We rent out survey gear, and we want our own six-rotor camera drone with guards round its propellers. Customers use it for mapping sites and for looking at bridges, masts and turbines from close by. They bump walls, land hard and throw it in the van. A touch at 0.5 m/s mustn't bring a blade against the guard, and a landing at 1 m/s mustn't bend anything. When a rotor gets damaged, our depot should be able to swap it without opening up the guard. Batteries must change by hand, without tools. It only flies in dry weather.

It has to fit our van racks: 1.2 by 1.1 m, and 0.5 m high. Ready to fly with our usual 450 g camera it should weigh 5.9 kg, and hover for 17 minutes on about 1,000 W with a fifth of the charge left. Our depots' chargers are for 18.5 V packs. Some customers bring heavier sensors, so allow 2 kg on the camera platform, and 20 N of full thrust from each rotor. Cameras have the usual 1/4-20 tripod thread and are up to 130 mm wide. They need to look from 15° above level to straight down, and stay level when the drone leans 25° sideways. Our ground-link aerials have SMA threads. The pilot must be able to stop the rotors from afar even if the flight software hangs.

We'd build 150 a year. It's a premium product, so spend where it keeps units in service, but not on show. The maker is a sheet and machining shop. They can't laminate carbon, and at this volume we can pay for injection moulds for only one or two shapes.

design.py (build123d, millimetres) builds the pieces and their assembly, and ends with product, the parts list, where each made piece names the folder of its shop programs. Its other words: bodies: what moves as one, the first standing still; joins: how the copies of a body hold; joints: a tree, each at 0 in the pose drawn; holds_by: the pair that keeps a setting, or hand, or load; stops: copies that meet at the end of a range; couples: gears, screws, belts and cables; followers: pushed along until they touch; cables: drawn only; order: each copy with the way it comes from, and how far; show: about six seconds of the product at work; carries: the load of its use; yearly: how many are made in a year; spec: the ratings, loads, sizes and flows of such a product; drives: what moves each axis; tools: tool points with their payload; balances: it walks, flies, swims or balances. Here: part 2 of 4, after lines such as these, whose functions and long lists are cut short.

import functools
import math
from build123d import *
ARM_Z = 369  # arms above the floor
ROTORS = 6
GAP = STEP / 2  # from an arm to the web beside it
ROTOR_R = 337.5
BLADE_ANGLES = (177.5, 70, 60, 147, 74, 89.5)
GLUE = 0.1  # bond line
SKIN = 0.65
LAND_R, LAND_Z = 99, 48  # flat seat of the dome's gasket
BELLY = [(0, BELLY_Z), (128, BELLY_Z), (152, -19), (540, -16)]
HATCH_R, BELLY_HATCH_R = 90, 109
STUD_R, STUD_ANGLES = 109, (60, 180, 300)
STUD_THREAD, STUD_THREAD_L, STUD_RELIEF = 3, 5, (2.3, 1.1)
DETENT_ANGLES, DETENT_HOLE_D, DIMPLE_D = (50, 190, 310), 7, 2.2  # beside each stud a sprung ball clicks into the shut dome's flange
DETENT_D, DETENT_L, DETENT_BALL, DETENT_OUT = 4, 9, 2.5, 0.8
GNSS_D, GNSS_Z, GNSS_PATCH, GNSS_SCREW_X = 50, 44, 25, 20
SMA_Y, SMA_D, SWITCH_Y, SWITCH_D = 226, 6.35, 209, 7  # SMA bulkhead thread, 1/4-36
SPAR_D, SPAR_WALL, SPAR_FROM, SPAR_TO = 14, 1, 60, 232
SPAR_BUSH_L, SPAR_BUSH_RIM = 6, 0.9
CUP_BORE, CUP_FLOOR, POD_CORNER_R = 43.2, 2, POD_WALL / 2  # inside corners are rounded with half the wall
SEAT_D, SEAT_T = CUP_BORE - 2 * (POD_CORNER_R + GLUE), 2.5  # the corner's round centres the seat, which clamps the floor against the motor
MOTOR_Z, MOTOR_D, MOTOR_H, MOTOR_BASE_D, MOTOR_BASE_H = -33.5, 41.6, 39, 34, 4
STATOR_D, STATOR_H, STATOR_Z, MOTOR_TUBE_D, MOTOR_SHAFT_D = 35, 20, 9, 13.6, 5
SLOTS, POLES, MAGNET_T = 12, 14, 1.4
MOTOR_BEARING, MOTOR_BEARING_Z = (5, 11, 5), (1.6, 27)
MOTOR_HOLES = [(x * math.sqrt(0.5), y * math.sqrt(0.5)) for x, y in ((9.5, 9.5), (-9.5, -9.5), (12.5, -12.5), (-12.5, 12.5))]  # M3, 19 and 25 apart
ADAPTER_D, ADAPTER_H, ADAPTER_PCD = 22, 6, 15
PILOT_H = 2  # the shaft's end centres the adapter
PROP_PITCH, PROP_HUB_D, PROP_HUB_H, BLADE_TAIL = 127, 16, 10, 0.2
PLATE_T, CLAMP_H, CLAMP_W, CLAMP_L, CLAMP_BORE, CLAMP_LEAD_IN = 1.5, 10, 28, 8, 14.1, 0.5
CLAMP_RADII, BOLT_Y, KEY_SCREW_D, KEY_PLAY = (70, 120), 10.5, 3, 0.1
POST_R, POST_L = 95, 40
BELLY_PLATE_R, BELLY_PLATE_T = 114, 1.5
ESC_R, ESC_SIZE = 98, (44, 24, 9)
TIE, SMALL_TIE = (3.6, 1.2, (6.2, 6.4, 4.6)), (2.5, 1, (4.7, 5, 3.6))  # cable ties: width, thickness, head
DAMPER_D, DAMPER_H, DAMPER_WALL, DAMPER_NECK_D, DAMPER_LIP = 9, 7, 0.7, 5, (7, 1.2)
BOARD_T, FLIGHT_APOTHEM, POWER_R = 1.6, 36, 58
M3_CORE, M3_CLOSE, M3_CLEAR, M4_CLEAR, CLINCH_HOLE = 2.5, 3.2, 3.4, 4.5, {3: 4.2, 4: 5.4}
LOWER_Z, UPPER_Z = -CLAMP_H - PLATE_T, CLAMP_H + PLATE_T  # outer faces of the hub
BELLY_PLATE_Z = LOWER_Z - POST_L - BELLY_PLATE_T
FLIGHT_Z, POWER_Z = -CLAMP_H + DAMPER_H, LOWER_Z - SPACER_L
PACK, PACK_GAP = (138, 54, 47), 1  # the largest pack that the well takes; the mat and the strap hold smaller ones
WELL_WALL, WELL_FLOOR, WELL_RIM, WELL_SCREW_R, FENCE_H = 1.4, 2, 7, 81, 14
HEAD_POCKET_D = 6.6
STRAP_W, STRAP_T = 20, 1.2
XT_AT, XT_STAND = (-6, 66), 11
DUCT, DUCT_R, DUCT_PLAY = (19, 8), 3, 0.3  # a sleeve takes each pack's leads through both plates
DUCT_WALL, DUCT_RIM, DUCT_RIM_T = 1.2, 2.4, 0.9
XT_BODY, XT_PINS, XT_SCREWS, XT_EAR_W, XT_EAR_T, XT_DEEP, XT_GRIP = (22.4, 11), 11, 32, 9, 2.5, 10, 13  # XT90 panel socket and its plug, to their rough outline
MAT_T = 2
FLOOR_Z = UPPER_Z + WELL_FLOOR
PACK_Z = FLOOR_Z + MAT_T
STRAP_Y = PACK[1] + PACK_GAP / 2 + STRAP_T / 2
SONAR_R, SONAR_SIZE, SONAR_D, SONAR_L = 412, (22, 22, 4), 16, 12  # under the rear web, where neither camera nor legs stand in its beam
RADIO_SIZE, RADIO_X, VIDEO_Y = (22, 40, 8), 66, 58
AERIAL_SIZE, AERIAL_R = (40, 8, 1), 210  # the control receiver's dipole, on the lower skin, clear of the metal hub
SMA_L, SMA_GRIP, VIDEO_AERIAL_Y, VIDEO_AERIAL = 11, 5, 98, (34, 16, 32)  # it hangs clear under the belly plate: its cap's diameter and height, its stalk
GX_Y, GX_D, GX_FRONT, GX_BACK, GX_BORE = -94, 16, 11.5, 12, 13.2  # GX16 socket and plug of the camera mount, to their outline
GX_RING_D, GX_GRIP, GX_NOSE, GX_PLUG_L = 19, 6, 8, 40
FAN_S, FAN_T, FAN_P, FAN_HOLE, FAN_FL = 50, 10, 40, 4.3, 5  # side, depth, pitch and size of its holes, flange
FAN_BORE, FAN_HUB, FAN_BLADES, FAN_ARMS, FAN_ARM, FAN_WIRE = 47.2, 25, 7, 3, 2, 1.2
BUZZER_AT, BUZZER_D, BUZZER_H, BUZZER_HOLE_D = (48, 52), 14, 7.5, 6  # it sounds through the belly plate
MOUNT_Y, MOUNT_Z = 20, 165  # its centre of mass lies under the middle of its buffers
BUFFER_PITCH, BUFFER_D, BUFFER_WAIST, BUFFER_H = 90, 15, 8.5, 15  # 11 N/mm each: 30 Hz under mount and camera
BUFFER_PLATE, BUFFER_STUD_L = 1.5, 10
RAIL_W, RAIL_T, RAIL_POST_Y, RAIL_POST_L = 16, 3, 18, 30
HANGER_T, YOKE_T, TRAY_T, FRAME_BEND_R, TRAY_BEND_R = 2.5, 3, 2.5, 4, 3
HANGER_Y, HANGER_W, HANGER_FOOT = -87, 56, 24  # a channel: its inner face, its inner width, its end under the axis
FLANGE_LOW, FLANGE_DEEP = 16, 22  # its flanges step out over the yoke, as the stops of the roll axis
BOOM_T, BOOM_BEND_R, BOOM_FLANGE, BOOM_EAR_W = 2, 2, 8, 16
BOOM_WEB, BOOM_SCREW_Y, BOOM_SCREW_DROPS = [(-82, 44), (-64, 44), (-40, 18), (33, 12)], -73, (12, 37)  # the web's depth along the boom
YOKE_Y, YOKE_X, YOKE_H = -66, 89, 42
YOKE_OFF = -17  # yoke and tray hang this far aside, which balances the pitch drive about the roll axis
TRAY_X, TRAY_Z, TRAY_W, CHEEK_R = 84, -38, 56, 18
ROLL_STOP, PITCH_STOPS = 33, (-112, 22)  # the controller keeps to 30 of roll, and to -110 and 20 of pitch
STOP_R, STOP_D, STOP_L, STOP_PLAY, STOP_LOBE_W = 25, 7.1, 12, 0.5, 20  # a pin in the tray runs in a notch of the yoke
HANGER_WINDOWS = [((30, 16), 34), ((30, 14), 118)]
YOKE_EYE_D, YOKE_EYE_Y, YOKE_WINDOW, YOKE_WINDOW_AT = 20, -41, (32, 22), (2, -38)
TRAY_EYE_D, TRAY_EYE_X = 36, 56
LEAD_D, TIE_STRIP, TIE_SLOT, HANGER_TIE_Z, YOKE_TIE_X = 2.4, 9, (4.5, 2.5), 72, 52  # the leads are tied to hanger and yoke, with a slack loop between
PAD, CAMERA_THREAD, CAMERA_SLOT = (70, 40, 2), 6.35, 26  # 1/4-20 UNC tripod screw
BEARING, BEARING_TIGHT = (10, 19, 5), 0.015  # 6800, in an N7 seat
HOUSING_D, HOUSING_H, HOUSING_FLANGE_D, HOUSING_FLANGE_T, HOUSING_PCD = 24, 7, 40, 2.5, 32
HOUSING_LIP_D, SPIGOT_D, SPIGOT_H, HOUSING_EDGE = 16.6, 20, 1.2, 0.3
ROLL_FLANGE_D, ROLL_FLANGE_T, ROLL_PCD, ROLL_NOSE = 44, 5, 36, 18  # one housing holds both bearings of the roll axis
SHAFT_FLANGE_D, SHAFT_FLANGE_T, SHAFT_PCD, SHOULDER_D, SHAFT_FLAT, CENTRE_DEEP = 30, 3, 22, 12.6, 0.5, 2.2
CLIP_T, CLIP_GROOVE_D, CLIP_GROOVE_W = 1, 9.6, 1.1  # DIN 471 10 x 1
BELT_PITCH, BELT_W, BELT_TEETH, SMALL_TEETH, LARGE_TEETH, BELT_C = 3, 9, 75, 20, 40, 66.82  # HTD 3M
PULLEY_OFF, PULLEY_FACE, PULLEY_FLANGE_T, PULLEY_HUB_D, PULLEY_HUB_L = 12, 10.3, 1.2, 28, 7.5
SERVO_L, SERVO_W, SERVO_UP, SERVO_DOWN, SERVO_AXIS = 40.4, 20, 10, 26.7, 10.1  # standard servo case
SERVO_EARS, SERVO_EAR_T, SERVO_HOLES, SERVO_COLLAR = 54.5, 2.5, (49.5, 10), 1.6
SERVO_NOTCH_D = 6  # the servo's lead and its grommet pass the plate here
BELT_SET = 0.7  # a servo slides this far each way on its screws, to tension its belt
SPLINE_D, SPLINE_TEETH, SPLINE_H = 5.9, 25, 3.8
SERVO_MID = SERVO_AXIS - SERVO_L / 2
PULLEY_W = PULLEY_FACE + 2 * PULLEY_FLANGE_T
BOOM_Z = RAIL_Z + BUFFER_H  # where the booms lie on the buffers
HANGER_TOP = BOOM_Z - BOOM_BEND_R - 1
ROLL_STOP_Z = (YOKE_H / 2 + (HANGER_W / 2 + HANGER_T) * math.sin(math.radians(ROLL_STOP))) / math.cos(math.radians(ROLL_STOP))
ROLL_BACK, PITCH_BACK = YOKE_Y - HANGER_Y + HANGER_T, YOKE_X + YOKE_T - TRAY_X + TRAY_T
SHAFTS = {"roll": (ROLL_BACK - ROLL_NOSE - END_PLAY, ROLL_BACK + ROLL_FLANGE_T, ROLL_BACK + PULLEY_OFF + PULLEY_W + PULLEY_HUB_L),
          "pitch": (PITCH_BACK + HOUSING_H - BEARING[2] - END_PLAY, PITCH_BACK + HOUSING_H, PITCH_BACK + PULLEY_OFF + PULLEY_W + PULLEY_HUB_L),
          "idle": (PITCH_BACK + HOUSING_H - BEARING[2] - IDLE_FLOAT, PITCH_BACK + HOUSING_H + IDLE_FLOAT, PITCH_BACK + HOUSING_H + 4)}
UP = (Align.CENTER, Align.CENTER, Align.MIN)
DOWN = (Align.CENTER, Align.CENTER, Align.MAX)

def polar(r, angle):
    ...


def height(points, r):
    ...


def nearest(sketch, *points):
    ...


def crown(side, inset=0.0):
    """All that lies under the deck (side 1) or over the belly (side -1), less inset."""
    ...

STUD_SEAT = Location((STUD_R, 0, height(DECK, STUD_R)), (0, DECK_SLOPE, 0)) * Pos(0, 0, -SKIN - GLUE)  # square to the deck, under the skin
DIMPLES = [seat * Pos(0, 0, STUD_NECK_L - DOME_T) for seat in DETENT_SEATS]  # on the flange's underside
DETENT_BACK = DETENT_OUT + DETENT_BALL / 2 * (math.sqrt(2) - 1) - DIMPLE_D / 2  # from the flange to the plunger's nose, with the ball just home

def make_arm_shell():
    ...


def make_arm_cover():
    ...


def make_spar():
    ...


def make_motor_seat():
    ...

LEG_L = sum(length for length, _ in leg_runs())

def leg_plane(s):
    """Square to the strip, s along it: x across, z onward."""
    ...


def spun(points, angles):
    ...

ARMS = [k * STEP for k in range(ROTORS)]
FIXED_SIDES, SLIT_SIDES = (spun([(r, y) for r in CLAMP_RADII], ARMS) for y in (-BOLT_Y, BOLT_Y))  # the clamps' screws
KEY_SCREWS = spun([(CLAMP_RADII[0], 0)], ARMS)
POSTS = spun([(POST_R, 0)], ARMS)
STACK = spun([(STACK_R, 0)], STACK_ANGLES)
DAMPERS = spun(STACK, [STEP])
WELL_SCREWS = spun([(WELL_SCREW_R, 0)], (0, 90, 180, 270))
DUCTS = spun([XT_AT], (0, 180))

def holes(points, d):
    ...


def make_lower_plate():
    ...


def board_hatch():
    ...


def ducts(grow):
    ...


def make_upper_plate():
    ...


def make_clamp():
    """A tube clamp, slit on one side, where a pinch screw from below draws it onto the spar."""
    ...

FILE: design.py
def make_battery_well():
    """Lines the hatch, holds two packs, and carries the deck and the dome's studs and detents."""
    top, along, across = LAND_Z - SKIN - GLUE, PACK[0] + PACK_GAP, 2 * (PACK[1] + PACK_GAP)

    def lug(hole_d, hole_deep):
        with BuildPart(mode=Mode.PRIVATE) as boss:
            with Locations(STUD_SEAT):
                Cylinder(5.5, 8, align=DOWN)
            with BuildSketch(Plane.XZ):
                Polygon((HATCH_R + 0.5, UPPER_Z + 6), (STUD_R, top - 9), (STUD_R, top), (HATCH_R + 0.5, top), align=None)
            extrude(amount=2, both=True)
            add(crown(1, SKIN + GLUE + 0.3) + STUD_SEAT * Cylinder(6, 9, align=DOWN, mode=Mode.PRIVATE), mode=Mode.INTERSECT)
            with Locations(STUD_SEAT):
                Hole(hole_d / 2, hole_deep)
        return boss.part

    stud_lug, detent_lug = lug(STUD_THREAD + 1, 7.2), lug(DETENT_D + 1, 20)
    with BuildPart() as well:
        with BuildSketch(Plane.XZ):
            Polygon((0, UPPER_Z), (HATCH_R + WELL_WALL, UPPER_Z), (HATCH_R + WELL_WALL, top - 3), (HATCH_R + WELL_RIM, top - WELL_WALL),
                    (HATCH_R + WELL_RIM, top), (HATCH_R, top), (HATCH_R, FLOOR_Z), (0, FLOOR_Z), align=None)
        revolve(axis=Axis.Z)
        add([Rot(0, 0, a) * stud_lug for a in STUD_ANGLES] + [Rot(0, 0, a) * detent_lug for a in DETENT_ANGLES])
        with BuildSketch(Plane.XY.offset(FLOOR_Z)):  # corners that hold the packs
            Rectangle(along + 2 * WELL_WALL, across + 2 * WELL_WALL)
            Rectangle(along, across, mode=Mode.SUBTRACT)
            Rectangle(2 * STRAP_W, 2 * HATCH_R, mode=Mode.SUBTRACT)
            Rectangle(2 * HATCH_R, 2 * STRAP_W, mode=Mode.SUBTRACT)
        extrude(amount=FENCE_H)
        with BuildSketch(Plane.XY.offset(FLOOR_Z)), Locations(*DUCTS):
            SlotCenterToCenter(XT_SCREWS, XT_EAR_W)
            RectangleRounded(XT_BODY[0] + 3.4, XT_BODY[1] + 3.4, 2)
        extrude(amount=XT_STAND)
        extrude(ducts(DUCT_RIM + DUCT_PLAY), amount=UPPER_Z + DUCT_RIM_T + GLUE, mode=Mode.SUBTRACT)
        with BuildSketch():
            add(board_hatch())
            add(ducts(0))
            add(holes(WELL_SCREWS, M3_CLEAR))
            with Locations((0, STRAP_Y), (0, -STRAP_Y)):
                RectangleRounded(STRAP_W + 2, STRAP_T + 2, 1)
            add(holes(FIXED_SIDES[0::2] + SLIT_SIDES[0::2], HEAD_POCKET_D))  # room for the inner clamps' screws
        extrude(amount=FLOOR_Z, mode=Mode.SUBTRACT)
        with BuildSketch(Plane.XY.offset(FLOOR_Z)), Locations(*DUCTS):
            Rectangle(XT_BODY[0] + 0.6, XT_BODY[1] + 0.6)
        extrude(amount=XT_STAND, mode=Mode.SUBTRACT)
        with Locations(*[(x + side * XT_SCREWS / 2, y, FLOOR_Z + XT_STAND) for x, y in DUCTS for side in (1, -1)]):
            Hole(1.15, 8.5)
    return well.part


def mat_outline():
    with BuildSketch() as mat:
        RectangleRounded(PACK[0], 2 * PACK[1] - 2, 3)
        add(board_hatch(), mode=Mode.SUBTRACT)
    return mat.sketch


def make_battery_mat():
    """Keeps the packs from sliding, and off the heads of the bolts."""
    with BuildPart() as mat:
        extrude(mat_outline(), amount=MAT_T)
    return mat.part


def flight_board_outline():
    with BuildSketch() as board:
        RegularPolygon(FLIGHT_APOTHEM, ROTORS, major_radius=False)
        fillet(board.vertices(), 6)
        add(holes(DAMPERS, DAMPER_NECK_D), mode=Mode.SUBTRACT)
    return board.sketch


def make_flight_board():
    with BuildPart() as board:
        extrude(flight_board_outline(), amount=BOARD_T)
    return board.part


POWER_PLACE = Pos(0, 0, POWER_Z) * Rot(180, 0, 0)  # its parts face the belly


def power_board_outline():
    with BuildSketch() as board:
        Circle(POWER_R)
        add(holes(STACK, M3_CLOSE), mode=Mode.SUBTRACT)
    return board.sketch


def make_power_board():
    with BuildPart() as board:
        extrude(power_board_outline(), amount=BOARD_T)
    return board.part


# ---------------------------------------------------------------- camera mount

def bolt_circle(pcd, turn=0):
    return spun([(pcd / 2, 0)], [turn + k * 120 for k in range(3)])


HOUSING_SCREWS, ROLL_SCREWS, SHAFT_SCREWS = bolt_circle(HOUSING_PCD, 90), bolt_circle(ROLL_PCD, -90), bolt_circle(SHAFT_PCD, -90)
SERVO_SCREWS = [(SERVO_MID + sx * SERVO_HOLES[0] / 2, sy * SERVO_HOLES[1] / 2) for sx in (1, -1) for sy in (1, -1)]
BOOM_SCREWS = [(BOOM_SCREW_Y, BOOM_Z + BOOM_T - drop) for drop in BOOM_SCREW_DROPS]
BOOM_EARS = [(BUFFER_PITCH / 2, side * BUFFER_PITCH / 2 - MOUNT_Y) for side in (1, -1)]
# The outer face of the plate that carries each axis; z points outward, y up.
ROLL_FACE = Plane((0, HANGER_Y - HANGER_T, 0), (1, 0, 0), (0, -1, 0))
PITCH_FACE = Plane((YOKE_X + YOKE_T, 0, 0), (0, 1, 0), (1, 0, 0))
IDLE_FACE = Plane((-YOKE_X - YOKE_T, 0, 0), (0, -1, 0), (-1, 0, 0))
# The roll servo stands in the hanger's channel. The pitch servo hangs under the tray, out of a tall camera's way, and levels the yoke by its weight.
ROLL_SERVO, PITCH_SERVO = Pos(0, BELT_C) * Rot(0, 0, -90), Rot(0, 0, 180) * Pos(0, BELT_C)


def servo_cutouts():
    with BuildSketch(mode=Mode.PRIVATE) as cuts:
        with Locations((SERVO_MID, 0)):
            RectangleRounded(SERVO_L + 2 * BELT_SET, SERVO_W + 2 * BELT_SET, 1)
        with Locations((SERVO_AXIS, 0)):
            Circle(SERVO_NOTCH_D / 2)
        add(holes(SERVO_SCREWS, M3_CLEAR))
    return cuts.sketch


def hanger_web():
    """Between its two bends, seen from behind, about the roll axis."""
    with BuildSketch() as web:
        with Locations((0, -HANGER_FOOT)):
            Rectangle(HANGER_W - 2 * FRAME_BEND_R, HANGER_FOOT + HANGER_TOP, align=(Align.CENTER, Align.MIN))
        for size, z in HANGER_WINDOWS:
            with Locations((0, z)):
                RectangleRounded(*size, 6, mode=Mode.SUBTRACT)
        Circle(HOUSING_D / 2 + 0.1, mode=Mode.SUBTRACT)
        add(holes(ROLL_SCREWS, M3_CLEAR), mode=Mode.SUBTRACT)
        add(ROLL_SERVO * servo_cutouts(), mode=Mode.SUBTRACT)
    return web.sketch


def hanger_flange(tied):
    """From the end of the bend forward: x forward, y up."""
    start, low, deep = HANGER_Y + FRAME_BEND_R, HANGER_Y + FLANGE_LOW, HANGER_Y + FLANGE_DEEP
    with BuildSketch() as flange:
        Polygon((start, -HANGER_FOOT), (low, -HANGER_FOOT), (low, ROLL_STOP_Z), (deep, ROLL_STOP_Z), (deep, HANGER_TOP), (start, HANGER_TOP), align=None)
        fillet(nearest(flange, (low, -HANGER_FOOT), (deep, HANGER_TOP)), 3)
        fillet(nearest(flange, (low, ROLL_STOP_Z)), 1.5)
        add(holes(BOOM_SCREWS, M4_CLEAR), mode=Mode.SUBTRACT)
        if tied:
            with Locations((deep - TIE_STRIP - TIE_SLOT[1] / 2, HANGER_TIE_Z)):
                RectangleRounded(*TIE_SLOT, 0.5, rotation=90, mode=Mode.SUBTRACT)
    return flange.sketch


def bend(plane, centre, r, t, quadrant, width):
    """A quarter bend of sheet about the plane's normal."""
    with BuildPart(mode=Mode.PRIVATE) as corner:
        with BuildSketch(plane), Locations(centre):
            Circle(r + t)
            Circle(r, mode=Mode.SUBTRACT)
            Rectangle(r + t, r + t, align=tuple(Align.MIN if q > 0 else Align.MAX for q in quadrant), mode=Mode.INTERSECT)
        extrude(amount=width / 2, both=True)
    return corner.part


def make_hanger():
    middle = Plane.XY.offset((HANGER_TOP - HANGER_FOOT) / 2)
    with BuildPart() as hanger:
        extrude(ROLL_FACE * hanger_web(), amount=HANGER_T, dir=(0, 1, 0))
        for side in (1, -1):
            add(bend(middle, (side * (HANGER_W / 2 - FRAME_BEND_R), HANGER_Y + FRAME_BEND_R), FRAME_BEND_R, HANGER_T, (side, -1), HANGER_TOP + HANGER_FOOT))
            extrude(Plane.YZ.offset(side * HANGER_W / 2) * hanger_flange(side < 0), amount=HANGER_T, dir=(side, 0, 0))
    return hanger.part


BOOM_FROM, BOOM_TO = BOOM_WEB[0][0], BOOM_WEB[-1][0]


def boom_web():
    """From the end of the bend down: x forward, y up."""
    top, edge = BOOM_Z - BOOM_BEND_R, [(y, BOOM_Z + BOOM_T - deep) for y, deep in BOOM_WEB]
    with BuildSketch() as web:
        Polygon(*edge, (BOOM_TO, top), (BOOM_FROM, top), align=None)
        fillet(nearest(web, *edge), 4)
        add(holes(BOOM_SCREWS, CLINCH_HOLE[4]), mode=Mode.SUBTRACT)
    return web.sketch


def boom_flange():
    """From the end of the bend outward, seen from above; an ear lies on each buffer."""
    start = HANGER_W / 2 + BOOM_BEND_R
    with BuildSketch() as flange:
        with Locations((start, BOOM_FROM)):
            Rectangle(BOOM_FLANGE, BOOM_TO - BOOM_FROM, align=(Align.MIN, Align.MIN))
        with Locations(*BOOM_EARS):
            Rectangle(BUFFER_PITCH / 2 - start, BOOM_EAR_W, align=(Align.MAX, Align.CENTER))
            Circle(BOOM_EAR_W / 2)
            Circle(M4_CLEAR / 2, mode=Mode.SUBTRACT)
    return flange.sketch


def make_boom_right():
    with BuildPart() as boom:
        extrude(Plane.YZ.offset(HANGER_W / 2) * boom_web(), amount=BOOM_T, dir=(-1, 0, 0))
        add(bend(Plane.XZ.offset(-(BOOM_FROM + BOOM_TO) / 2), (HANGER_W / 2 + BOOM_BEND_R, BOOM_Z - BOOM_BEND_R), BOOM_BEND_R, BOOM_T, (-1, 1), BOOM_TO - BOOM_FROM))
        extrude(Plane.XY.offset(BOOM_Z) * boom_flange(), amount=BOOM_T, dir=(0, 0, 1))
    return boom.part


def make_boom_left():
    with BuildPart() as boom:
        add(mirror(make_boom_right(), Plane.YZ, mode=Mode.PRIVATE))
    return boom.part


def shaft_cutouts():
    with BuildSketch(mode=Mode.PRIVATE) as cuts:
        Circle(SHOULDER_D / 2 + 0.1)
        add(holes(SHAFT_SCREWS, CLINCH_HOLE[3]))
    return cuts.sketch


def yoke_back():
    with BuildSketch() as back:
        Rectangle(2 * (YOKE_X - FRAME_BEND_R), YOKE_H)
        add(Pos(-YOKE_OFF, 0) * shaft_cutouts(), mode=Mode.SUBTRACT)
        with Locations((-YOKE_OFF, YOKE_H / 2 - TIE_STRIP - TIE_SLOT[1] / 2)), GridLocations(2 * YOKE_TIE_X, 0, 2, 1):
            RectangleRounded(*TIE_SLOT, 0.5, mode=Mode.SUBTRACT)
    return back.sketch


def stop_notch():
    """The way of the tray's pin, open to the outside; the pin meets its ends."""
    short = math.degrees(STOP_PLAY / STOP_R)
    with BuildSketch(mode=Mode.PRIVATE) as notch:
        SlotArc(CenterArc((0, 0), STOP_R, 90 + PITCH_STOPS[0] + short, PITCH_STOPS[1] - PITCH_STOPS[0] - 2 * short, mode=Mode.PRIVATE), STOP_D + 2 * STOP_PLAY)
    return notch.sketch


def yoke_arm(servo):
    """From the end of the bend forward, about the pitch axis: x forward, y up."""
    start, ear = YOKE_Y + FRAME_BEND_R, SERVO_EARS / 2 + 5
    with BuildSketch() as arm:
        if servo:
            Polygon((start, YOKE_H / 2), (start, -YOKE_H / 2), (-ear - SERVO_MID, -YOKE_H / 2), (-ear - SERVO_MID, -BELT_C - 16),
                    (ear - SERVO_MID, -BELT_C - 16), (ear - SERVO_MID, 14 - BELT_C), (YOKE_H / 2, -16), (YOKE_H / 2, YOKE_H / 2), align=None)
            fillet(nearest(arm, (YOKE_H / 2, YOKE_H / 2)), YOKE_H / 2)
            fillet([v for v in arm.vertices() if v.X > start + 1 and v.Y < -10], 6)
            with Locations(YOKE_WINDOW_AT):
                RectangleRounded(*YOKE_WINDOW, 8, mode=Mode.SUBTRACT)
            add(PITCH_SERVO * servo_cutouts(), mode=Mode.SUBTRACT)
        else:
            Rectangle(-start, YOKE_H, align=(Align.MAX, Align.CENTER))
            Circle(STOP_R + 1.5)
            add(stop_notch(), mode=Mode.SUBTRACT)
        with Locations((YOKE_EYE_Y, 0)):
            Circle(YOKE_EYE_D / 2, mode=Mode.SUBTRACT)
        Circle(SPIGOT_D / 2 + 0.1, mode=Mode.SUBTRACT)
        add(holes(HOUSING_SCREWS, CLINCH_HOLE[3]), mode=Mode.SUBTRACT)
    return arm.sketch


def make_yoke():
    with BuildPart() as yoke:
        extrude(Plane.XZ.offset(-YOKE_Y) * yoke_back(), amount=YOKE_T, dir=(0, -1, 0))
        for side in (1, -1):
            add(bend(Plane.XY, (side * (YOKE_X - FRAME_BEND_R), YOKE_Y + FRAME_BEND_R), FRAME_BEND_R, YOKE_T, (side, -1), YOKE_H))
            extrude(Plane.YZ.offset(side * YOKE_X) * yoke_arm(side > 0), amount=YOKE_T, dir=(side, 0, 0))
    return yoke.part


CAMERA_SLOTS = [(0, 0), (-YOKE_OFF, 0)]  # a camera slides in one of them to balance; a heavy one takes the slot on the roll axis


def tray_floor():
    with BuildSketch() as floor:
        Rectangle(2 * (TRAY_X - TRAY_T - TRAY_BEND_R), TRAY_W)
        with Locations(*CAMERA_SLOTS):
            SlotOverall(CAMERA_SLOT, CAMERA_THREAD + 0.45, rotation=90, mode=Mode.SUBTRACT)
        with GridLocations(2 * TRAY_EYE_X, 0, 2, 1):
            Circle(TRAY_EYE_D / 2, mode=Mode.SUBTRACT)
    return floor.sketch


def tray_cheek(pinned):
    start = TRAY_Z + TRAY_BEND_R
    with BuildSketch() as cheek:
        Polygon((-TRAY_W / 2, start), (TRAY_W / 2, start), (TRAY_W / 2, start + 10), (CHEEK_R, 0), (-CHEEK_R, 0), (-TRAY_W / 2, start + 10), align=None)
        Circle(CHEEK_R)
        if pinned:
            SlotCenterPoint((0, STOP_R / 2), (0, STOP_R), STOP_LOBE_W)
            add(holes([(0, STOP_R)], STOP_D), mode=Mode.SUBTRACT)
        add(shaft_cutouts(), mode=Mode.SUBTRACT)
    return cheek.sketch


def make_tray():
    inside = TRAY_X - TRAY_T
    with BuildPart() as tray:
        extrude(Plane.XY.offset(TRAY_Z) * tray_floor(), amount=TRAY_T, dir=(0, 0, -1))
        for side in (1, -1):
            add(bend(Plane.XZ, (side * (inside - TRAY_BEND_R), TRAY_Z + TRAY_BEND_R), TRAY_BEND_R, TRAY_T, (side, -1), TRAY_W))
            extrude(Plane.YZ.offset(side * inside) * tray_cheek(side < 0), amount=TRAY_T, dir=(side, 0, 0))
    return tray.part


def pad_outline():
    with BuildSketch() as pad:
        RectangleRounded(PAD[0], PAD[1], 4)
        with Locations(*CAMERA_SLOTS):
            SlotOverall(CAMERA_SLOT + 1, CAMERA_THREAD + 1.65, rotation=90, mode=Mode.SUBTRACT)
    return pad.sketch


def make_camera_pad():
    with BuildPart() as pad:
        extrude(pad_outline(), amount=PAD[2])
    return pad.part


def rail_outline():
    with BuildSketch() as rail:
        SlotCenterToCenter(BUFFER_PITCH, RAIL_W, rotation=90)
        add(holes([(0, y) for y in (-BUFFER_PITCH / 2, -RAIL_POST_Y, RAIL_POST_Y, BUFFER_PITCH / 2)], M4_CLEAR), mode=Mode.SUBTRACT)
    return rail.sketch


def make_rail():
    with BuildPart() as rail:
        extrude(rail_outline(), amount=RAIL_T)
    return rail.part


def make_bearing_housing():
    with BuildPart() as housing:
        Cylinder(HOUSING_FLANGE_D / 2, HOUSING_FLANGE_T, align=UP)
        Cylinder(HOUSING_D / 2, HOUSING_H, align=UP)
        Cylinder(SPIGOT_D / 2, SPIGOT_H, align=DOWN)
        with Locations((0, 0, HOUSING_H)):
            CounterBoreHole(HOUSING_LIP_D / 2, (BEARING[1] - BEARING_TIGHT) / 2, BEARING[2])  # seat of a 6800 bearing
        ends = housing.edges().filter_by(GeomType.CIRCLE).group_by(Axis.Z)
        chamfer([*ends[-1], ends[0].sort_by(SortBy.RADIUS)[-1]], HOUSING_EDGE)
        extrude(holes(HOUSING_SCREWS, M3_CLEAR), amount=HOUSING_FLANGE_T, mode=Mode.SUBTRACT)
    return housing.part


def make_roll_housing():
    """Its two seats are bored in one chucking, so that they lie in line."""
    with BuildPart() as housing:
        Cylinder(ROLL_FLANGE_D / 2, ROLL_FLANGE_T, align=UP)
        Cylinder(HOUSING_D / 2, ROLL_NOSE, align=DOWN)
        with Locations((0, 0, ROLL_FLANGE_T), Location((0, 0, -ROLL_NOSE), (180, 0, 0))):
            CounterBoreHole(HOUSING_LIP_D / 2, (BEARING[1] - BEARING_TIGHT) / 2, BEARING[2])  # seats of 6800 bearings
        ends = housing.edges().filter_by(GeomType.CIRCLE).group_by(Axis.Z)
        chamfer([*ends[0], ends[-1].sort_by(SortBy.RADIUS)[0]], HOUSING_EDGE)
        extrude(holes(ROLL_SCREWS, 3), amount=ROLL_FLANGE_T, mode=Mode.SUBTRACT)
    return housing.part


def flanged_shaft(kind):
    """The flange lies under z = 0; a shoulder and a circlip hold the bearing's inner ring."""
    shoulder, clip, end = SHAFTS[kind]
    with BuildPart() as shaft:
        Cylinder(SHAFT_FLANGE_D / 2, SHAFT_FLANGE_T, align=DOWN)
        Cylinder(SHOULDER_D / 2, shoulder, align=UP)
        Cylinder(BEARING[0] / 2, end, align=UP)
        chamfer(shaft.edges().sort_by(Axis.Z)[-1], 0.5)
        with BuildSketch(Plane.XY.offset(clip - (CLIP_GROOVE_W - CLIP_T) / 2)):
            Circle(BEARING[0])
            Circle(CLIP_GROOVE_D / 2, mode=Mode.SUBTRACT)
        extrude(amount=CLIP_GROOVE_W, mode=Mode.SUBTRACT)
        extrude(holes(SHAFT_SCREWS, M3_CLEAR), amount=-SHAFT_FLANGE_T, mode=Mode.SUBTRACT)
        if kind != "idle":
            with Locations((BEARING[0] / 2 - SHAFT_FLAT, 0, end)):  # flat for the pulley's set screw
                Box(1, BEARING[0], PULLEY_HUB_L, align=(Align.MIN, Align.CENTER, Align.MAX), mode=Mode.SUBTRACT)
            with Locations((0, 0, end)):  # centre hole
                Cone(0, CENTRE_DEEP * math.tan(math.radians(30)), CENTRE_DEEP, align=DOWN, mode=Mode.SUBTRACT)
    return shaft.part


def make_roll_shaft():
    return flanged_shaft("roll")


def make_pitch_shaft():
    return flanged_shaft("pitch")


def make_idle_shaft():
    return flanged_shaft("idle")


# ---------------------------------------------------------------- bought units

def make_motor_base():
    with BuildPart() as base:
        with BuildSketch():
            Circle(MOTOR_BASE_D / 2)
            with PolarLocations(MOTOR_BASE_D / 2 - 2, 4):  # open between four spokes
                Circle(6, mode=Mode.SUBTRACT)
            add(holes(MOTOR_HOLES, 3), mode=Mode.SUBTRACT)
        extrude(amount=MOTOR_BASE_H)
        Cylinder(MOTOR_TUBE_D / 2, MOTOR_BEARING_Z[1] + MOTOR_BEARING[2], align=UP)
        Hole(MOTOR_BEARING[1] / 2 - 1)
        with Locations((0, 0, MOTOR_BEARING_Z[1])):
            Cylinder(MOTOR_BEARING[1] / 2, MOTOR_BEARING[2], align=UP, mode=Mode.SUBTRACT)
        Cylinder(MOTOR_BEARING[1] / 2, MOTOR_BEARING_Z[0] + MOTOR_BEARING[2], align=UP, mode=Mode.SUBTRACT)
    return base.part


def make_motor_stator():
    with BuildPart() as stator:
        with Locations((0, 0, STATOR_Z + STATOR_H / 2)):
            Cylinder(STATOR_D / 2, STATOR_H)
            Cylinder(STATOR_D / 2 - 1.5, STATOR_H + 6)  # the coils stand out above and below
            Cylinder(MOTOR_TUBE_D / 2, MOTOR_H, mode=Mode.SUBTRACT)
            with PolarLocations(STATOR_D * 0.42, SLOTS):
                Box(STATOR_D * 0.3, 1.4, MOTOR_H, mode=Mode.SUBTRACT)
    return stator.part

def make_motor_bell():
    r, ring, low = MOTOR_D / 2, STATOR_D / 2 + 0.3 + MAGNET_T, MOTOR_BASE_H + 2.5
    with BuildPart() as bell:
        with BuildSketch(Plane.XZ):
            Polygon((0, 0.2), (MOTOR_SHAFT_D / 2 - 0.02, 0.2), (MOTOR_SHAFT_D / 2 - 0.02, MOTOR_BEARING_Z[1] + MOTOR_BEARING[2]), (3.4, MOTOR_BEARING_Z[1] + MOTOR_BEARING[2]),
                    (3.4, MOTOR_H - 6), (11, MOTOR_H - 5), (ring, MOTOR_H - 5), (ring, low), (r, low), (r, MOTOR_H - 3.2), (r - 0.8, MOTOR_H - 2.4),
                    (ADAPTER_D / 2 + 0.5, MOTOR_H), (MOTOR_SHAFT_D / 2 - 0.02, MOTOR_H), (MOTOR_SHAFT_D / 2 - 0.02, MOTOR_H + PILOT_H), (0, MOTOR_H + PILOT_H), align=None)
        revolve(axis=Axis.Z)
        with Locations((0, 0, STATOR_Z + STATOR_H / 2)), PolarLocations(ring - MAGNET_T / 2 + 0.3, POLES):
            Box(MAGNET_T + 0.6, 6, STATOR_H)
        with BuildSketch(Plane.XY.offset(MOTOR_H - 6)):
            with PolarLocations(15.5, 6, 30):  # air windows
                SlotOverall(9, 4.5, rotation=90)
        extrude(amount=6, mode=Mode.SUBTRACT)
        extrude(Plane.XY.offset(MOTOR_H) * holes(bolt_circle(ADAPTER_PCD), 2.5), amount=-6, mode=Mode.SUBTRACT)
        extrude(Plane.XY.offset(MOTOR_BEARING_Z[0] - 0.7) * ring_outline(4, MOTOR_SHAFT_D + 1), amount=0.7, mode=Mode.SUBTRACT)
    return bell.part


def ring_outline(bore, outside):
    with BuildSketch(mode=Mode.PRIVATE) as outline:
        Circle(outside / 2)
        Circle(bore / 2, mode=Mode.SUBTRACT)
    return outline.sketch


def ring(bore, outside, width):
    with BuildPart() as plain:
        extrude(ring_outline(bore, outside), amount=width)
    return plain.part


def make_motor_clip():
    with BuildPart() as clip:
        extrude(ring_outline(4, 8.6), amount=0.7)
        Box(5, 3.2, 2, align=(Align.MIN, Align.CENTER, Align.CENTER), mode=Mode.SUBTRACT)
    return clip.part


def make_bearing_inner():
    with BuildPart() as inner:
        extrude(ring_outline(BEARING[0], 12.9), amount=BEARING[2])
        chamfer(inner.edges().filter_by(GeomType.CIRCLE).group_by(SortBy.RADIUS)[0], 0.3)
    return inner.part


def make_bearing_outer():
    with BuildPart() as outer:
        extrude(ring_outline(HOUSING_LIP_D, BEARING[1]), amount=BEARING[2])
        chamfer(outer.edges().filter_by(GeomType.CIRCLE).group_by(SortBy.RADIUS)[-1], 0.3)
        extrude(Plane.XY.offset(0.3) * ring_outline(13, BEARING[1]), amount=BEARING[2] - 0.6)  # shields
    return outer.part


def make_circlip():
    with BuildPart() as clip:
        with BuildSketch():
            with Locations((0, 0.35)):
                Circle(CLIP_GROOVE_D / 2 + 1.45)
            with Locations((-2.7, -5.8), (2.7, -5.8)):
                Circle(1.6)
                Circle(0.75, mode=Mode.SUBTRACT)
            Circle(CLIP_GROOVE_D / 2, mode=Mode.SUBTRACT)
            Rectangle(2.4, 10, align=(Align.CENTER, Align.MAX), mode=Mode.SUBTRACT)
        extrude(amount=CLIP_T)
    return clip.part


def make_speed_controller():
    with BuildPart() as esc:
        Box(*ESC_SIZE, align=UP)
        fillet(esc.edges().filter_by(Axis.X), 1.5)
    return esc.part


def band(width, span, low, high, t):
    """A flat loop about x, given by its inside."""
    with BuildPart() as loop:
        with BuildSketch(Plane.YZ), Locations((0, (low + high) / 2)):
            RectangleRounded(span + 2 * t, high - low + 2 * t, t + 0.2)
            RectangleRounded(span, high - low, 0.2, mode=Mode.SUBTRACT)
        extrude(amount=width / 2, both=True)
    return loop.part


def cable_tie(size, span, high, leads=0):
    """Drawn shut round a strip that stands on z = 0 and the leads that lie on it; its head is underneath."""
    width, t, head = size
    half = [(span / 2, 0), (span / 2, high), *([(leads * LEAD_D / 2, high + LEAD_D)] if leads else [])]
    with BuildPart() as tie:
        with BuildSketch(Plane.YZ):
            inside = Polygon(*half, *[(-y, z) for y, z in half[::-1]], align=None, mode=Mode.PRIVATE)
            offset(inside, t)
            add(inside, mode=Mode.SUBTRACT)
        extrude(amount=width / 2, both=True)
        Box(*head, align=DOWN)
    return tie.part


def make_controller_tie():
    return cable_tie(TIE, ESC_SIZE[1], PLATE_T + ESC_SIZE[2])


def make_hanger_tie():
    return cable_tie(SMALL_TIE, TIE_STRIP, HANGER_T, 3)


def make_yoke_tie():
    return cable_tie(SMALL_TIE, TIE_STRIP, YOKE_T, 1)


def make_strap():
    return band(STRAP_W, 2 * PACK[1] + PACK_GAP, CLAMP_H, PACK_Z + PACK[2], STRAP_T)


def make_pack():
    with BuildPart() as pack:
        Box(*PACK, align=UP)
        fillet(pack.edges(), 3)
    return pack.part


def make_xt_socket():
    with BuildPart() as socket:
        Box(*XT_BODY, XT_DEEP, align=DOWN)
        with BuildSketch():
            SlotCenterToCenter(XT_SCREWS, XT_EAR_W)
            Rectangle(*XT_BODY)
            add(holes([(XT_SCREWS / 2, 0), (-XT_SCREWS / 2, 0)], 3.2), mode=Mode.SUBTRACT)
        extrude(amount=XT_EAR_T)
        add(xt_key(-0.06), mode=Mode.SUBTRACT)  # it grips the plug
    return socket.part


def xt_key(play):
    """The keyed nose of an XT90 plug."""
    with BuildPart(mode=Mode.PRIVATE) as key:
        with Locations((0, 0, XT_EAR_T)):
            Box(XT_BODY[0] - 2 + play, XT_BODY[1] - 2 + play, XT_DEEP, align=DOWN)
        chamfer(key.edges().filter_by(Axis.Z).group_by(Axis.X)[-1], 2.5)
    return key.part


def make_xt_plug():
    with BuildPart() as plug:
        add(xt_key(0))
        with Locations((0, 0, XT_EAR_T)):
            Box(*XT_BODY, XT_GRIP, align=UP)
    return plug.part


def make_board_damper():
    """A hollow ball; at each end a neck and a lip button it into plate and board."""
    lip_d, lip_t = DAMPER_LIP
    with BuildPart() as damper:
        with BuildSketch(Plane.XZ):
            with Locations((0, DAMPER_H / 2)):
                RectangleRounded(DAMPER_D, DAMPER_H, 1.5)
            with Locations((0, -PLATE_T)):
                Rectangle(DAMPER_NECK_D, PLATE_T + DAMPER_H + BOARD_T, align=(Align.CENTER, Align.MIN))
            for z, way_out in ((-PLATE_T, -1), (DAMPER_H + BOARD_T, 1)):
                Polygon(*[(0, z), (lip_d / 2, z), (DAMPER_NECK_D / 2, z + way_out * lip_t), (0, z + way_out * lip_t)][::way_out], align=None)
            with Locations((0, DAMPER_H / 2)):
                RectangleRounded(DAMPER_D - 2 * DAMPER_WALL, DAMPER_H - 2 * DAMPER_WALL, 1.5 - DAMPER_WALL, mode=Mode.SUBTRACT)
                Rectangle(DAMPER_NECK_D - 2 * DAMPER_WALL, 3 * DAMPER_H, mode=Mode.SUBTRACT)
            split(bisect_by=Plane.YZ)
        revolve(axis=Axis.Z)
    return damper.part


def make_plunger_body():
    with BuildPart() as body:
        Cylinder(DETENT_D / 2, DETENT_L, align=DOWN)
        chamfer(body.edges().filter_by(GeomType.CIRCLE), 0.3)
        Cylinder(DETENT_BALL / 2 + 0.02, 0.6 * DETENT_L, align=DOWN, mode=Mode.SUBTRACT)
        with Locations((0, 0, -DETENT_L)):
            Box(DETENT_D, 0.6, 0.7, align=UP, mode=Mode.SUBTRACT)
    return body.part


def make_plunger_ball():
    with BuildPart() as ball, Locations((0, 0, DETENT_OUT - DETENT_BALL / 2)):
        Sphere(DETENT_BALL / 2)
    return ball.part


def make_fan_frame():
    with BuildPart() as frame:
        with BuildSketch(Plane.XY, Plane.XY.offset(FAN_T - FAN_FL)):
            RectangleRounded(FAN_S, FAN_S, (FAN_S - FAN_P) * 0.42)
        extrude(amount=FAN_FL)
        with Locations((0, 0, FAN_T / 2)):
            Cylinder(FAN_S / 2 - 0.2, FAN_T)
            Cylinder(FAN_BORE / 2, FAN_T, mode=Mode.SUBTRACT)
        with Locations((0, 0, FAN_ARM / 2)):
            Cylinder(FAN_HUB / 2, FAN_ARM)  # motor's base, with the circuit board inside
        reach = (FAN_BORE + 1 - FAN_HUB) / 2 + 1
        for k in range(FAN_ARMS):
            with Locations(Location((0, 0, 0), (0, 0, 360 / FAN_ARMS * k - 90)) * Location((FAN_HUB / 2 - 1 + reach / 2, 0, FAN_ARM / 2))):
                Box(reach, 2 * FAN_WIRE + 1.4, FAN_ARM)
        with Locations(*[(x, y, FAN_T / 2) for x in (-FAN_P / 2, FAN_P / 2) for y in (-FAN_P / 2, FAN_P / 2)]):
            Cylinder(FAN_HOLE / 2, FAN_T, mode=Mode.SUBTRACT)
        with Locations((0, -FAN_HUB / 2 + 1 - FAN_S / 2, FAN_WIRE / 2)):
            Box(2 * FAN_WIRE + 0.1, FAN_S, FAN_WIRE + 0.1, mode=Mode.SUBTRACT)  # the leads' channel, out through the flange
    return frame.part


def make_fan_rotor():
    low, high = FAN_ARM + 0.4, FAN_T - 0.5
    tall, tip = high - low - 0.8, FAN_BORE / 2 - 0.012 * FAN_S - 0.1
    with BuildPart() as blade:
        for r, lean in ((FAN_HUB / 2 - 0.6, 48), (tip + 2, 28)):
            c, s = math.cos(math.radians(lean)), math.sin(math.radians(lean))
            half = tall / s / 2 * 0.94
            with BuildSketch(Plane((r, 0, (low + high) / 2), (0, c, s), (1, 0, 0))):
                with BuildLine():
                    ThreePointArc((-half, 0), (0, half * 0.14 + 0.5 + FAN_S / 150), (half, 0))
                    ThreePointArc((half, 0), (0, half * 0.14), (-half, 0))
                make_face()
        loft()
        with Locations((0, 0, (low + high) / 2)):
            Cylinder(tip, high - low, mode=Mode.INTERSECT)
    with BuildPart() as rotor:
        with Locations((0, 0, (low + high) / 2)):
            Cylinder(FAN_HUB / 2, high - low)
        fillet(rotor.edges().group_by(Axis.Z)[-1], FAN_HUB * 0.04)
        for k in range(FAN_BLADES):
            add(blade.part.rotate(Axis.Z, 360 / FAN_BLADES * k))
    return rotor.part


def make_buffer_plate():
    with BuildPart() as plate:
        Cylinder(BUFFER_D / 2 - 0.3, BUFFER_PLATE, align=UP)
        Cylinder(2, BUFFER_STUD_L, align=DOWN)
        chamfer(plate.edges().sort_by(Axis.Z)[0], 0.5)
    return plate.part


def make_buffer_rubber():
    low, high = BUFFER_PLATE, BUFFER_H - BUFFER_PLATE
    with BuildPart() as rubber:
        with BuildSketch(Plane.XZ):
            with BuildLine():
                Polyline((BUFFER_D / 2, high - 1), (BUFFER_D / 2, high), (0, high), (0, low), (BUFFER_D / 2, low), (BUFFER_D / 2, low + 1))
                ThreePointArc((BUFFER_D / 2, low + 1), (BUFFER_WAIST / 2, BUFFER_H / 2), (BUFFER_D / 2, high - 1))
            make_face()
        revolve(axis=Axis.Z)
    return rubber.part


def make_gnss_receiver():
    with BuildPart() as unit:
        Cylinder(GNSS_D / 2, BOARD_T, align=UP)  # board and ground plane
        extrude(holes([(GNSS_SCREW_X, 0), (-GNSS_SCREW_X, 0)], 2.4), amount=BOARD_T, mode=Mode.SUBTRACT)
        Box(GNSS_PATCH, GNSS_PATCH, BOARD_T + 4, align=UP)
        Box(16, 12, 2.4, align=DOWN)
    return unit.part


def make_sma_socket():
    with BuildPart() as socket:
        Cylinder(SMA_D / 2, SMA_L, align=UP)
        with BuildSketch():
            RegularPolygon(4, 6, major_radius=False)
        extrude(amount=-2)
        Cylinder(2, 9, align=DOWN)
        with Locations((0, 0, SMA_L)):
            CounterBoreHole(0.6, 2.3, 2, 4)
    return socket.part


def make_video_aerial():
    """A cloverleaf in its cap, on a stiff coaxial stalk; z = 0 is the end of the socket."""
    cap_d, cap_h, stalk = VIDEO_AERIAL
    with BuildPart() as aerial:
        with Locations((0, 0, stalk - SMA_GRIP)):
            Cylinder(cap_d / 2, cap_h, align=UP)
        fillet(aerial.edges().filter_by(GeomType.CIRCLE), 5)
        Cylinder(2, stalk, align=UP)
        with BuildSketch(Plane.XY.offset(-SMA_GRIP)):
            RegularPolygon(4, 6, major_radius=False)
        extrude(amount=8)
        Cylinder(SMA_D / 2, SMA_GRIP, align=DOWN, mode=Mode.SUBTRACT)
    return aerial.part


def make_mount_socket():
    """z = 0 is the panel's outer face."""
    with BuildPart() as socket:
        Cylinder(GX_RING_D / 2, 2.5, align=UP)
        with Locations((0, 0, -GX_BACK)):
            Cylinder(GX_D / 2, GX_BACK + GX_FRONT, align=UP)
        with Locations((0, 0, GX_FRONT)):
            Hole(GX_BORE / 2, GX_NOSE + 0.5)
    return socket.part


def make_mount_plug():
    """z = 0 is the socket's mouth."""
    with BuildPart() as plug:
        with Locations((0, 0, -GX_GRIP)):
            Cylinder(GX_RING_D / 2, 2 * GX_GRIP, align=UP)
        Cylinder(GX_D / 2, GX_GRIP, align=DOWN, mode=Mode.SUBTRACT)
        Cylinder(GX_BORE / 2 - 0.1, GX_NOSE, align=DOWN)
        Cylinder(GX_RING_D / 2 - 1, GX_PLUG_L - GX_NOSE, align=UP)
        chamfer(plug.edges().sort_by(Axis.Z)[-1], 2)
    return plug.part


def make_push_switch():
    with BuildPart() as switch:
        Cylinder(SWITCH_D / 2, 5.5, align=UP)
        Cylinder(2, 8, align=UP)
        fillet(switch.edges().sort_by(Axis.Z)[-1], 0.6)
        Cylinder(4.75, 10, align=DOWN)
        with Locations((0, 0, -10)), GridLocations(0, 2.5, 1, 3):  # solder tags: contact, lamp and return
            Box(2.4, 0.5, 5, align=DOWN)
    return switch.part


def make_sonar():
    low = SONAR_SIZE[2] + SONAR_L
    with BuildPart() as sonar:
        Box(*SONAR_SIZE, align=DOWN)
        Cylinder(SONAR_D / 2, low, align=DOWN)
        with Locations((0, 0, -low)):
            Cylinder(SONAR_D / 2 - 1, 1.5, align=UP, mode=Mode.SUBTRACT)
    return sonar.part


def make_buzzer():
    with BuildPart() as buzzer:
        Cylinder(BUZZER_D / 2, BUZZER_H, align=UP)
        Cylinder(1.2, 2, align=UP, mode=Mode.SUBTRACT)
    return buzzer.part


def make_radio():
    with BuildPart() as radio:
        Box(*RADIO_SIZE, align=UP)
        fillet(radio.edges().filter_by(Axis.Z), 2)
    return radio.part


def make_control_aerial():
    with BuildPart() as aerial:
        Box(*AERIAL_SIZE, align=UP)
        fillet(aerial.edges().filter_by(Axis.Z), 1)
    return aerial.part


def make_spar_bush():
    with BuildPart() as bush:
        Cylinder(SPAR_D / 2 - SPAR_WALL - GLUE / 2, SPAR_BUSH_L, align=UP)
        Cylinder(SPAR_D / 2 - 0.2, SPAR_BUSH_RIM, align=DOWN)
        Hole(SPAR_D / 2 - SPAR_WALL - 1)
    return bush.part


def make_servo_case():
    with BuildPart() as case:
        with Locations((SERVO_MID, 0, -SERVO_DOWN)):
            Box(SERVO_L, SERVO_W, SERVO_UP + SERVO_DOWN, align=UP)
        fillet(case.edges().filter_by(Axis.Z), 1)
        with BuildSketch():
            with Locations((SERVO_MID, 0)):
                RectangleRounded(SERVO_EARS, SERVO_W, 1.6)
            add(holes(SERVO_SCREWS, 4.4), mode=Mode.SUBTRACT)
        extrude(amount=SERVO_EAR_T)
        with Locations((0, 0, SERVO_UP)):
            Cylinder(6.5, SERVO_COLLAR, align=UP)
        with Locations((0, 0, SERVO_UP + SERVO_COLLAR)):
            Hole(SPLINE_D / 2 + 0.05, 4)
    return case.part


def spline_outline(play):
    with BuildSketch(mode=Mode.PRIVATE) as spline:
        Polygon(*[polar(SPLINE_D / 2 - 0.3 * (k % 2) + play, k * 180 / SPLINE_TEETH) for k in range(2 * SPLINE_TEETH)], align=None)
    return spline.sketch


SPLINE_TOP = SERVO_UP + SERVO_COLLAR + SPLINE_H


def make_servo_output():
    with BuildPart() as output:
        with Locations((0, 0, SERVO_UP + SERVO_COLLAR)):
            Cylinder(SPLINE_D / 2, 4, align=DOWN)
        extrude(Plane.XY.offset(SPLINE_TOP) * spline_outline(0), amount=-SPLINE_H)
        with Locations((0, 0, SPLINE_TOP)):
            Hole(1.5, 6)
    return output.part


def pitch_radius(teeth):
    return teeth * BELT_PITCH / (2 * math.pi)


BELT_LEAN = math.asin((pitch_radius(LARGE_TEETH) - pitch_radius(SMALL_TEETH)) / BELT_C)
BELT_RUN = BELT_C * math.cos(BELT_LEAN)
BELT_LAND, BELT_BACK = 0.38, 0.8  # inside and outside the pitch line


def belt_point(s, out):
    """s along the loop, anticlockwise from under the large pulley, and out from the pitch line."""
    large, small, a = pitch_radius(LARGE_TEETH), pitch_radius(SMALL_TEETH), BELT_LEAN
    wrap, half = large * (math.pi / 2 + a), BELT_TEETH * BELT_PITCH / 2
    if s > half:
        x, y = belt_point(2 * half - s, out)
        return -x, y
    if s < wrap:
        return polar(large + out, math.degrees(s / large) - 90)
    if s < wrap + BELT_RUN:
        return (large + out) * math.cos(a) - (s - wrap) * math.sin(a), (large + out) * math.sin(a) + (s - wrap) * math.cos(a)
    x, y = polar(small + out, math.degrees(a + (s - wrap - BELT_RUN) / small))
    return x, y + BELT_C


def make_belt():
    tooth = [(-1.05, 0), (-0.75, 0.6), (-0.35, 1.1), (0.35, 1.1), (0.75, 0.6), (1.05, 0)]
    wrap, length = pitch_radius(LARGE_TEETH) * (math.pi / 2 + BELT_LEAN), BELT_TEETH * BELT_PITCH
    back = lambda s: belt_point(s % length, BELT_BACK)
    with BuildPart() as belt:
        with BuildSketch():
            with BuildLine():
                ThreePointArc(back(-wrap), back(0), back(wrap))
                Line(back(wrap), back(wrap + BELT_RUN))
                ThreePointArc(back(wrap + BELT_RUN), back(length / 2), back(-wrap - BELT_RUN))
                Line(back(-wrap - BELT_RUN), back(-wrap))
            make_face()
            Polygon(*[belt_point((k + 0.5) * BELT_PITCH + u, -BELT_LAND - deep) for k in range(BELT_TEETH) for u, deep in tooth], align=None, mode=Mode.SUBTRACT)
        extrude(amount=BELT_W / 2, both=True)
    return belt.part


def toothed_wheel(teeth, phase):
    r = pitch_radius(teeth) - BELT_LAND
    with BuildPart() as wheel:
        with BuildSketch():
            Circle(r)
            with PolarLocations(r, teeth, phase * 360 / teeth):
                Polygon((0.2, 1.2), (-0.8, 0.8), (-1.28, 0.4), (-1.28, -0.4), (-0.8, -0.8), (0.2, -1.2), align=None, mode=Mode.SUBTRACT)
        extrude(amount=PULLEY_W)
        with Locations((0, 0, 0), (0, 0, PULLEY_W - PULLEY_FLANGE_T)):
            Cylinder(r + 2.3, PULLEY_FLANGE_T, align=UP)
    return wheel.part


def make_large_pulley():
    with BuildPart() as pulley:
        add(toothed_wheel(LARGE_TEETH, 0.5))
        with Locations((0, 0, PULLEY_W)):
            Cylinder(PULLEY_HUB_D / 2, PULLEY_HUB_L, align=UP)
        Hole(BEARING[0] / 2 + 0.01)
        with Locations((0, 0, PULLEY_W + PULLEY_HUB_L / 2)):
            Cylinder(2.5, PULLEY_HUB_D, rotation=(0, 90, 0), align=UP, mode=Mode.SUBTRACT)
    return pulley.part


def make_servo_pulley():
    with BuildPart() as pulley:
        add(toothed_wheel(SMALL_TEETH, 0))
        extrude(spline_outline(0.02), amount=SPLINE_TOP - PULLEY_OFF, mode=Mode.SUBTRACT)
        with Locations((0, 0, PULLEY_W)):
            CounterBoreHole(1.6, 4, PULLEY_W + PULLEY_OFF - SPLINE_TOP - 1.5)
    return pulley.part


CAMERA_Z = TRAY_Z + PAD[2]


def make_camera():
    """A mirrorless survey camera, about its tripod socket."""
    with BuildPart() as camera:
        with Locations((0, -6, 0)):
            Box(120, 34, 68, align=UP)
        with Locations((44, 14, 0)):
            Box(32, 20, 60, align=UP)
        fillet(camera.edges().filter_by(Axis.Z), 4)
        with Locations(Location((0, 11, 36), (-90, 0, 0))):
            Cylinder(27, 12, align=UP)
            Cylinder(25, 46, align=UP)
        with Locations(Location((0, 57, 36), (-90, 0, 0))):
            Cone(14, 22, 4, align=DOWN, mode=Mode.SUBTRACT)
        with Locations((42, -6, 68), (20, -10, 68)):
            Cylinder(8, 3, align=UP)
        Cylinder(CAMERA_THREAD / 2, 7, align=UP, mode=Mode.SUBTRACT)
    return camera.part


def make_camera_screw():
    with BuildPart() as screw:
        Cylinder(10, 6, align=UP)
        chamfer(screw.edges().filter_by(GeomType.CIRCLE), 0.6)
        with Locations((0, 0, 3)), PolarLocations(10.4, 20):
            Cylinder(0.9, 6, mode=Mode.SUBTRACT)
        Cylinder(CAMERA_THREAD / 2, 9.5, align=DOWN)
    return screw.part


# ---------------------------------------------------------------- standard fasteners

HEADS = {"ISO4762": {2.5: (4.5, 2.5, 2)}, "ISO7380": {3: (5.7, 1.65, 2), 4: (7.6, 2.2, 2.5)}}  # diameter, height, key


@functools.cache
def socket_screw(standard, d, length):
    across, high, key = HEADS[standard][d]
    with BuildPart() as screw:
        with BuildSketch(Plane.XZ):
            with BuildLine():
                rim = (across / 2, 0.15 * high if standard == "ISO7380" else high)
                Polyline((0.2 * across, high), (0, high), (0, -length), (0.38 * d, -length), (d / 2, 0.12 * d - length), (d / 2, 0), (across / 2, 0), rim)
                if standard == "ISO7380":
                    RadiusArc(rim, (0.2 * across, high), -0.6 * across)
                else:
                    Line(rim, (0.2 * across, high))
            make_face()
        revolve(axis=Axis.Z)
        with BuildSketch(Plane.XY.offset(high)):
            RegularPolygon(key / 2, 6, major_radius=False)
        extrude(amount=-0.6 * high, mode=Mode.SUBTRACT)
    return screw.part


def button(d, length):
    return socket_screw("ISO7380", d, length)


def tapping_screw(d, length):
    across, high = {2.2: (4.2, 1.8), 2.9: (5.5, 2.4)}[d]
    with BuildPart() as screw:
        Cylinder(across / 2, high, align=UP)
        fillet(screw.edges().sort_by(Axis.Z)[-1], 0.45 * high)
        Cylinder(d / 2, length, align=DOWN)
        with Locations((0, 0, high)), PolarLocations(0, 2, angular_range=180):
            Box(across / 2, 0.5, high / 2, align=DOWN, mode=Mode.SUBTRACT)
    return screw.part


def make_set_screw():
    with BuildPart() as screw:
        Cylinder(2.5, 8, align=DOWN)
        chamfer(screw.edges().sort_by(Axis.Z)[0], 0.75)
        with BuildSketch():
            RegularPolygon(1.25, 6, major_radius=False)
        extrude(amount=-3, mode=Mode.SUBTRACT)
    return screw.part


@functools.cache
def hexagon(d, flats, high, collar=0.0):
    """A nut; a lock nut has a collar for its nylon ring."""
    with BuildPart() as nut:
        with BuildSketch():
            RegularPolygon(flats / 2, 6, major_radius=False)
        extrude(amount=high)
        if collar:
            Cylinder(0.47 * flats, high + collar, align=UP)
            chamfer(nut.edges().sort_by(Axis.Z)[-1], 0.07 * flats)
        Hole(d / 2)
    return nut.part


@functools.cache
def clinch_nut(d):
    across, high = {3: (6.3, 1.5), 4: (7.9, 2)}[d]
    with BuildPart() as nut:
        Cylinder(across / 2, high, align=UP)
        Cylinder(CLINCH_HOLE[d] / 2, 0.9, align=DOWN)
        Hole(d / 2)
    return nut.part


@functools.cache
def turned_hexagon(d, flats, high):
    """A standoff or a panel nut: its turned ends cut the hexagon's corners."""
    with BuildPart() as standoff:
        Cylinder(0.59 * flats, high, align=UP)
        chamfer(standoff.edges().filter_by(GeomType.CIRCLE), min(0.08 * flats, 0.2 * high))
        with BuildSketch():
            RegularPolygon(flats / 2, 6, major_radius=False, rotation=30)
        extrude(amount=high, mode=Mode.INTERSECT)
        Hole(d / 2)
    return standoff.part


def make_stop_pin():
    return ring(4, STOP_D, STOP_L)


def insert(d):
    with BuildPart() as bush:
        extrude(ring_outline(d, d + 1), amount=-6)
    return bush.part


# ---------------------------------------------------------------- places

FLIP = Rot(0, 180, 0)
HUB, MOUNT = Pos(0, 0, ARM_Z), Pos(0, MOUNT_Y, MOUNT_Z)
RAILS, YOKE = Pos(0, 0, MOUNT_Z), MOUNT * Pos(YOKE_OFF, 0)
BELLY_TOP = BELLY_PLATE_Z + BELLY_PLATE_T
ARM = [HUB * Rot(0, 0, a) for a in ARMS]
WEB = [HUB * Rot(0, 0, a + GAP) for a in ARMS]
MOTOR = [arm * Pos(ROTOR_R, 0, MOTOR_Z) for arm in ARM]
BELL = [motor * Rot(0, 0, blade - a) for motor, blade, a in zip(MOTOR, BLADE_ANGLES, ARMS)]
PROP_Z = MOTOR_H + ADAPTER_H + PROP_HUB_H / 2
STUDS = [HUB * Rot(0, 0, a) * STUD_SEAT for a in STUD_ANGLES]
DETENTS = [HUB * dimple * Pos(0, 0, -DETENT_BACK) for dimple in DIMPLES]
XT = [HUB * Pos(x, y, FLOOR_Z + XT_STAND) for x, y in DUCTS]
BELLY_SLOPE = math.degrees(math.atan2(BELLY[3][1] - BELLY[2][1], BELLY[3][0] - BELLY[2][0]))
AERIAL = WEB[0] * Location((AERIAL_R, 0, height(BELLY, AERIAL_R) + SKIN + GLUE), (0, -BELLY_SLOPE, 0))
SONAR = WEB[4] * Location((SONAR_R, 0, height(BELLY, SONAR_R) - GLUE), (0, -BELLY_SLOPE, 0))
VIDEO_SOCKET, MOUNT_SOCKET = HUB * Pos(0, VIDEO_AERIAL_Y, BELLY_TOP) * FLIP, HUB * Pos(0, GX_Y, BELLY_PLATE_Z) * FLIP
FAN = HUB * Pos(0, 0, BELLY_TOP + FAN_T) * FLIP  # it blows upward
LEGS = [HUB * Pos(0, 0, BELLY_PLATE_Z) * Rot(0, 0, a) for a in (0, 180)]
TOE = leg_plane(LEG_L)
FEET = [bow * Location(Plane((TOE.origin.X - 1.4, side * TOE.origin.Y, TOE.origin.Z), (0, side * TOE.z_dir.Y, TOE.z_dir.Z), (1, 0, 0))) for bow in LEGS for side in (1, -1)]
EAR_POSTS, FREE_POSTS = POSTS[0::3], POSTS[1::3] + POSTS[2::3]
ROLL, PITCH, IDLE = MOUNT * Location(ROLL_FACE), YOKE * Location(PITCH_FACE), YOKE * Location(IDLE_FACE)
BEARINGS = [ROLL * Pos(0, 0, ROLL_FLANGE_T), ROLL * Pos(0, 0, -ROLL_NOSE) * FLIP, PITCH * Pos(0, 0, HOUSING_H), IDLE * Pos(0, 0, HOUSING_H)]  # the mouth of each seat
AXLES = [ROLL * Pos(0, 0, -ROLL_BACK), PITCH * Pos(0, 0, -PITCH_BACK), IDLE * Pos(0, 0, -PITCH_BACK)]
DRIVEN, BELTS, SERVOS = [ROLL, PITCH], [ROLL, PITCH * Rot(0, 0, 180)], [ROLL * ROLL_SERVO, PITCH * PITCH_SERVO]
BOOM_JOINTS = [MOUNT * Pos(side * HANGER_W / 2, y, z) * Rot(0, side * 90, 0) for side in (1, -1) for y, z in BOOM_SCREWS]  # z points outward
HANGER_LEAD = (-HANGER_W / 2 - HANGER_T - LEAD_D / 2, HANGER_Y + FLANGE_DEEP - TIE_STRIP / 2)  # x and y
YOKE_LEAD = (YOKE_Y + LEAD_D / 2, (YOKE_H - TIE_STRIP) / 2)  # y and z


def at(places, points, z, piece):
    """A copy of the piece at each of the points, in each of the places."""
    return [place * Pos(x, y, z) * piece for place in places for x, y in points]


if __name__ == "__main__":
    centre = [(0, 0)]
    spar_bush, sma_socket, sma_nut = make_spar_bush(), make_sma_socket(), turned_hexagon(SMA_D, 8, 2)
    lock_nut, buffer_nut = hexagon(3, 5.5, 2.4, 1.6), hexagon(4, 7, 3.2, 1.8)
    buffer_plate, motor_bearing, radio = make_buffer_plate(), ring(*MOTOR_BEARING), make_radio()
    assembly = Compound(children=[
        HUB * Pos(0, 0, LOWER_Z) * make_lower_plate(),  # Lower plate-1
        HUB * Pos(0, 0, CLAMP_H) * make_upper_plate(),  # Upper plate-1
        *at(ARM, [(r, 0) for r in CLAMP_RADII], 0, make_clamp()),  # Clamp
        *at([HUB], FIXED_SIDES + SLIT_SIDES, UPPER_Z, button(3, 6)),  # Plate screw
        *at([HUB], FIXED_SIDES, LOWER_Z, FLIP * button(3, 6)),  # Plate screw
        *at([HUB], KEY_SCREWS, LOWER_Z, FLIP * button(KEY_SCREW_D, 6)),  # Key screw
        *at([HUB], SLIT_SIDES, LOWER_Z, FLIP * button(3, 16)),  # Clamp bolt
        *at([HUB], POSTS, BELLY_TOP, turned_hexagon(4, 7, POST_L)),  # Post
        *at([HUB], POSTS, -CLAMP_H, button(4, 8)),  # Post screw
        *at([HUB], FREE_POSTS, BELLY_PLATE_Z, FLIP * button(4, 8)),  # Belly screw
        *at(ARM, centre, 0, make_spar()),  # Spar
        *at(ARM, [(SPAR_FROM, 0)], 0, Rot(0, 90, 0) * spar_bush),  # Spar bush
        *at(ARM, [(SPAR_TO, 0)], 0, Rot(0, -90, 0) * spar_bush),  # Spar bush
        *at(ARM, [(ROTOR_R, 0)], 0, make_arm_shell()),  # Arm shell
        *at(ARM, [(ROTOR_R, 0)], 0, make_arm_cover()),  # Arm cover
        *at(MOTOR, centre, -CUP_FLOOR - SEAT_T, make_motor_seat()),  # Motor seat
        *at(MOTOR, MOTOR_HOLES, -CUP_FLOOR - SEAT_T, FLIP * button(3, 8)),  # Motor screw
        *at(MOTOR, centre, 0, make_motor_base()),  # Motor base
        *at(MOTOR, centre, 0, make_motor_stator()),  # Motor stator
        *[motor * Pos(0, 0, z) * motor_bearing for motor in MOTOR for z in MOTOR_BEARING_Z],  # Motor bearing
        *at(BELL, centre, 0, make_motor_bell()),  # Motor bell
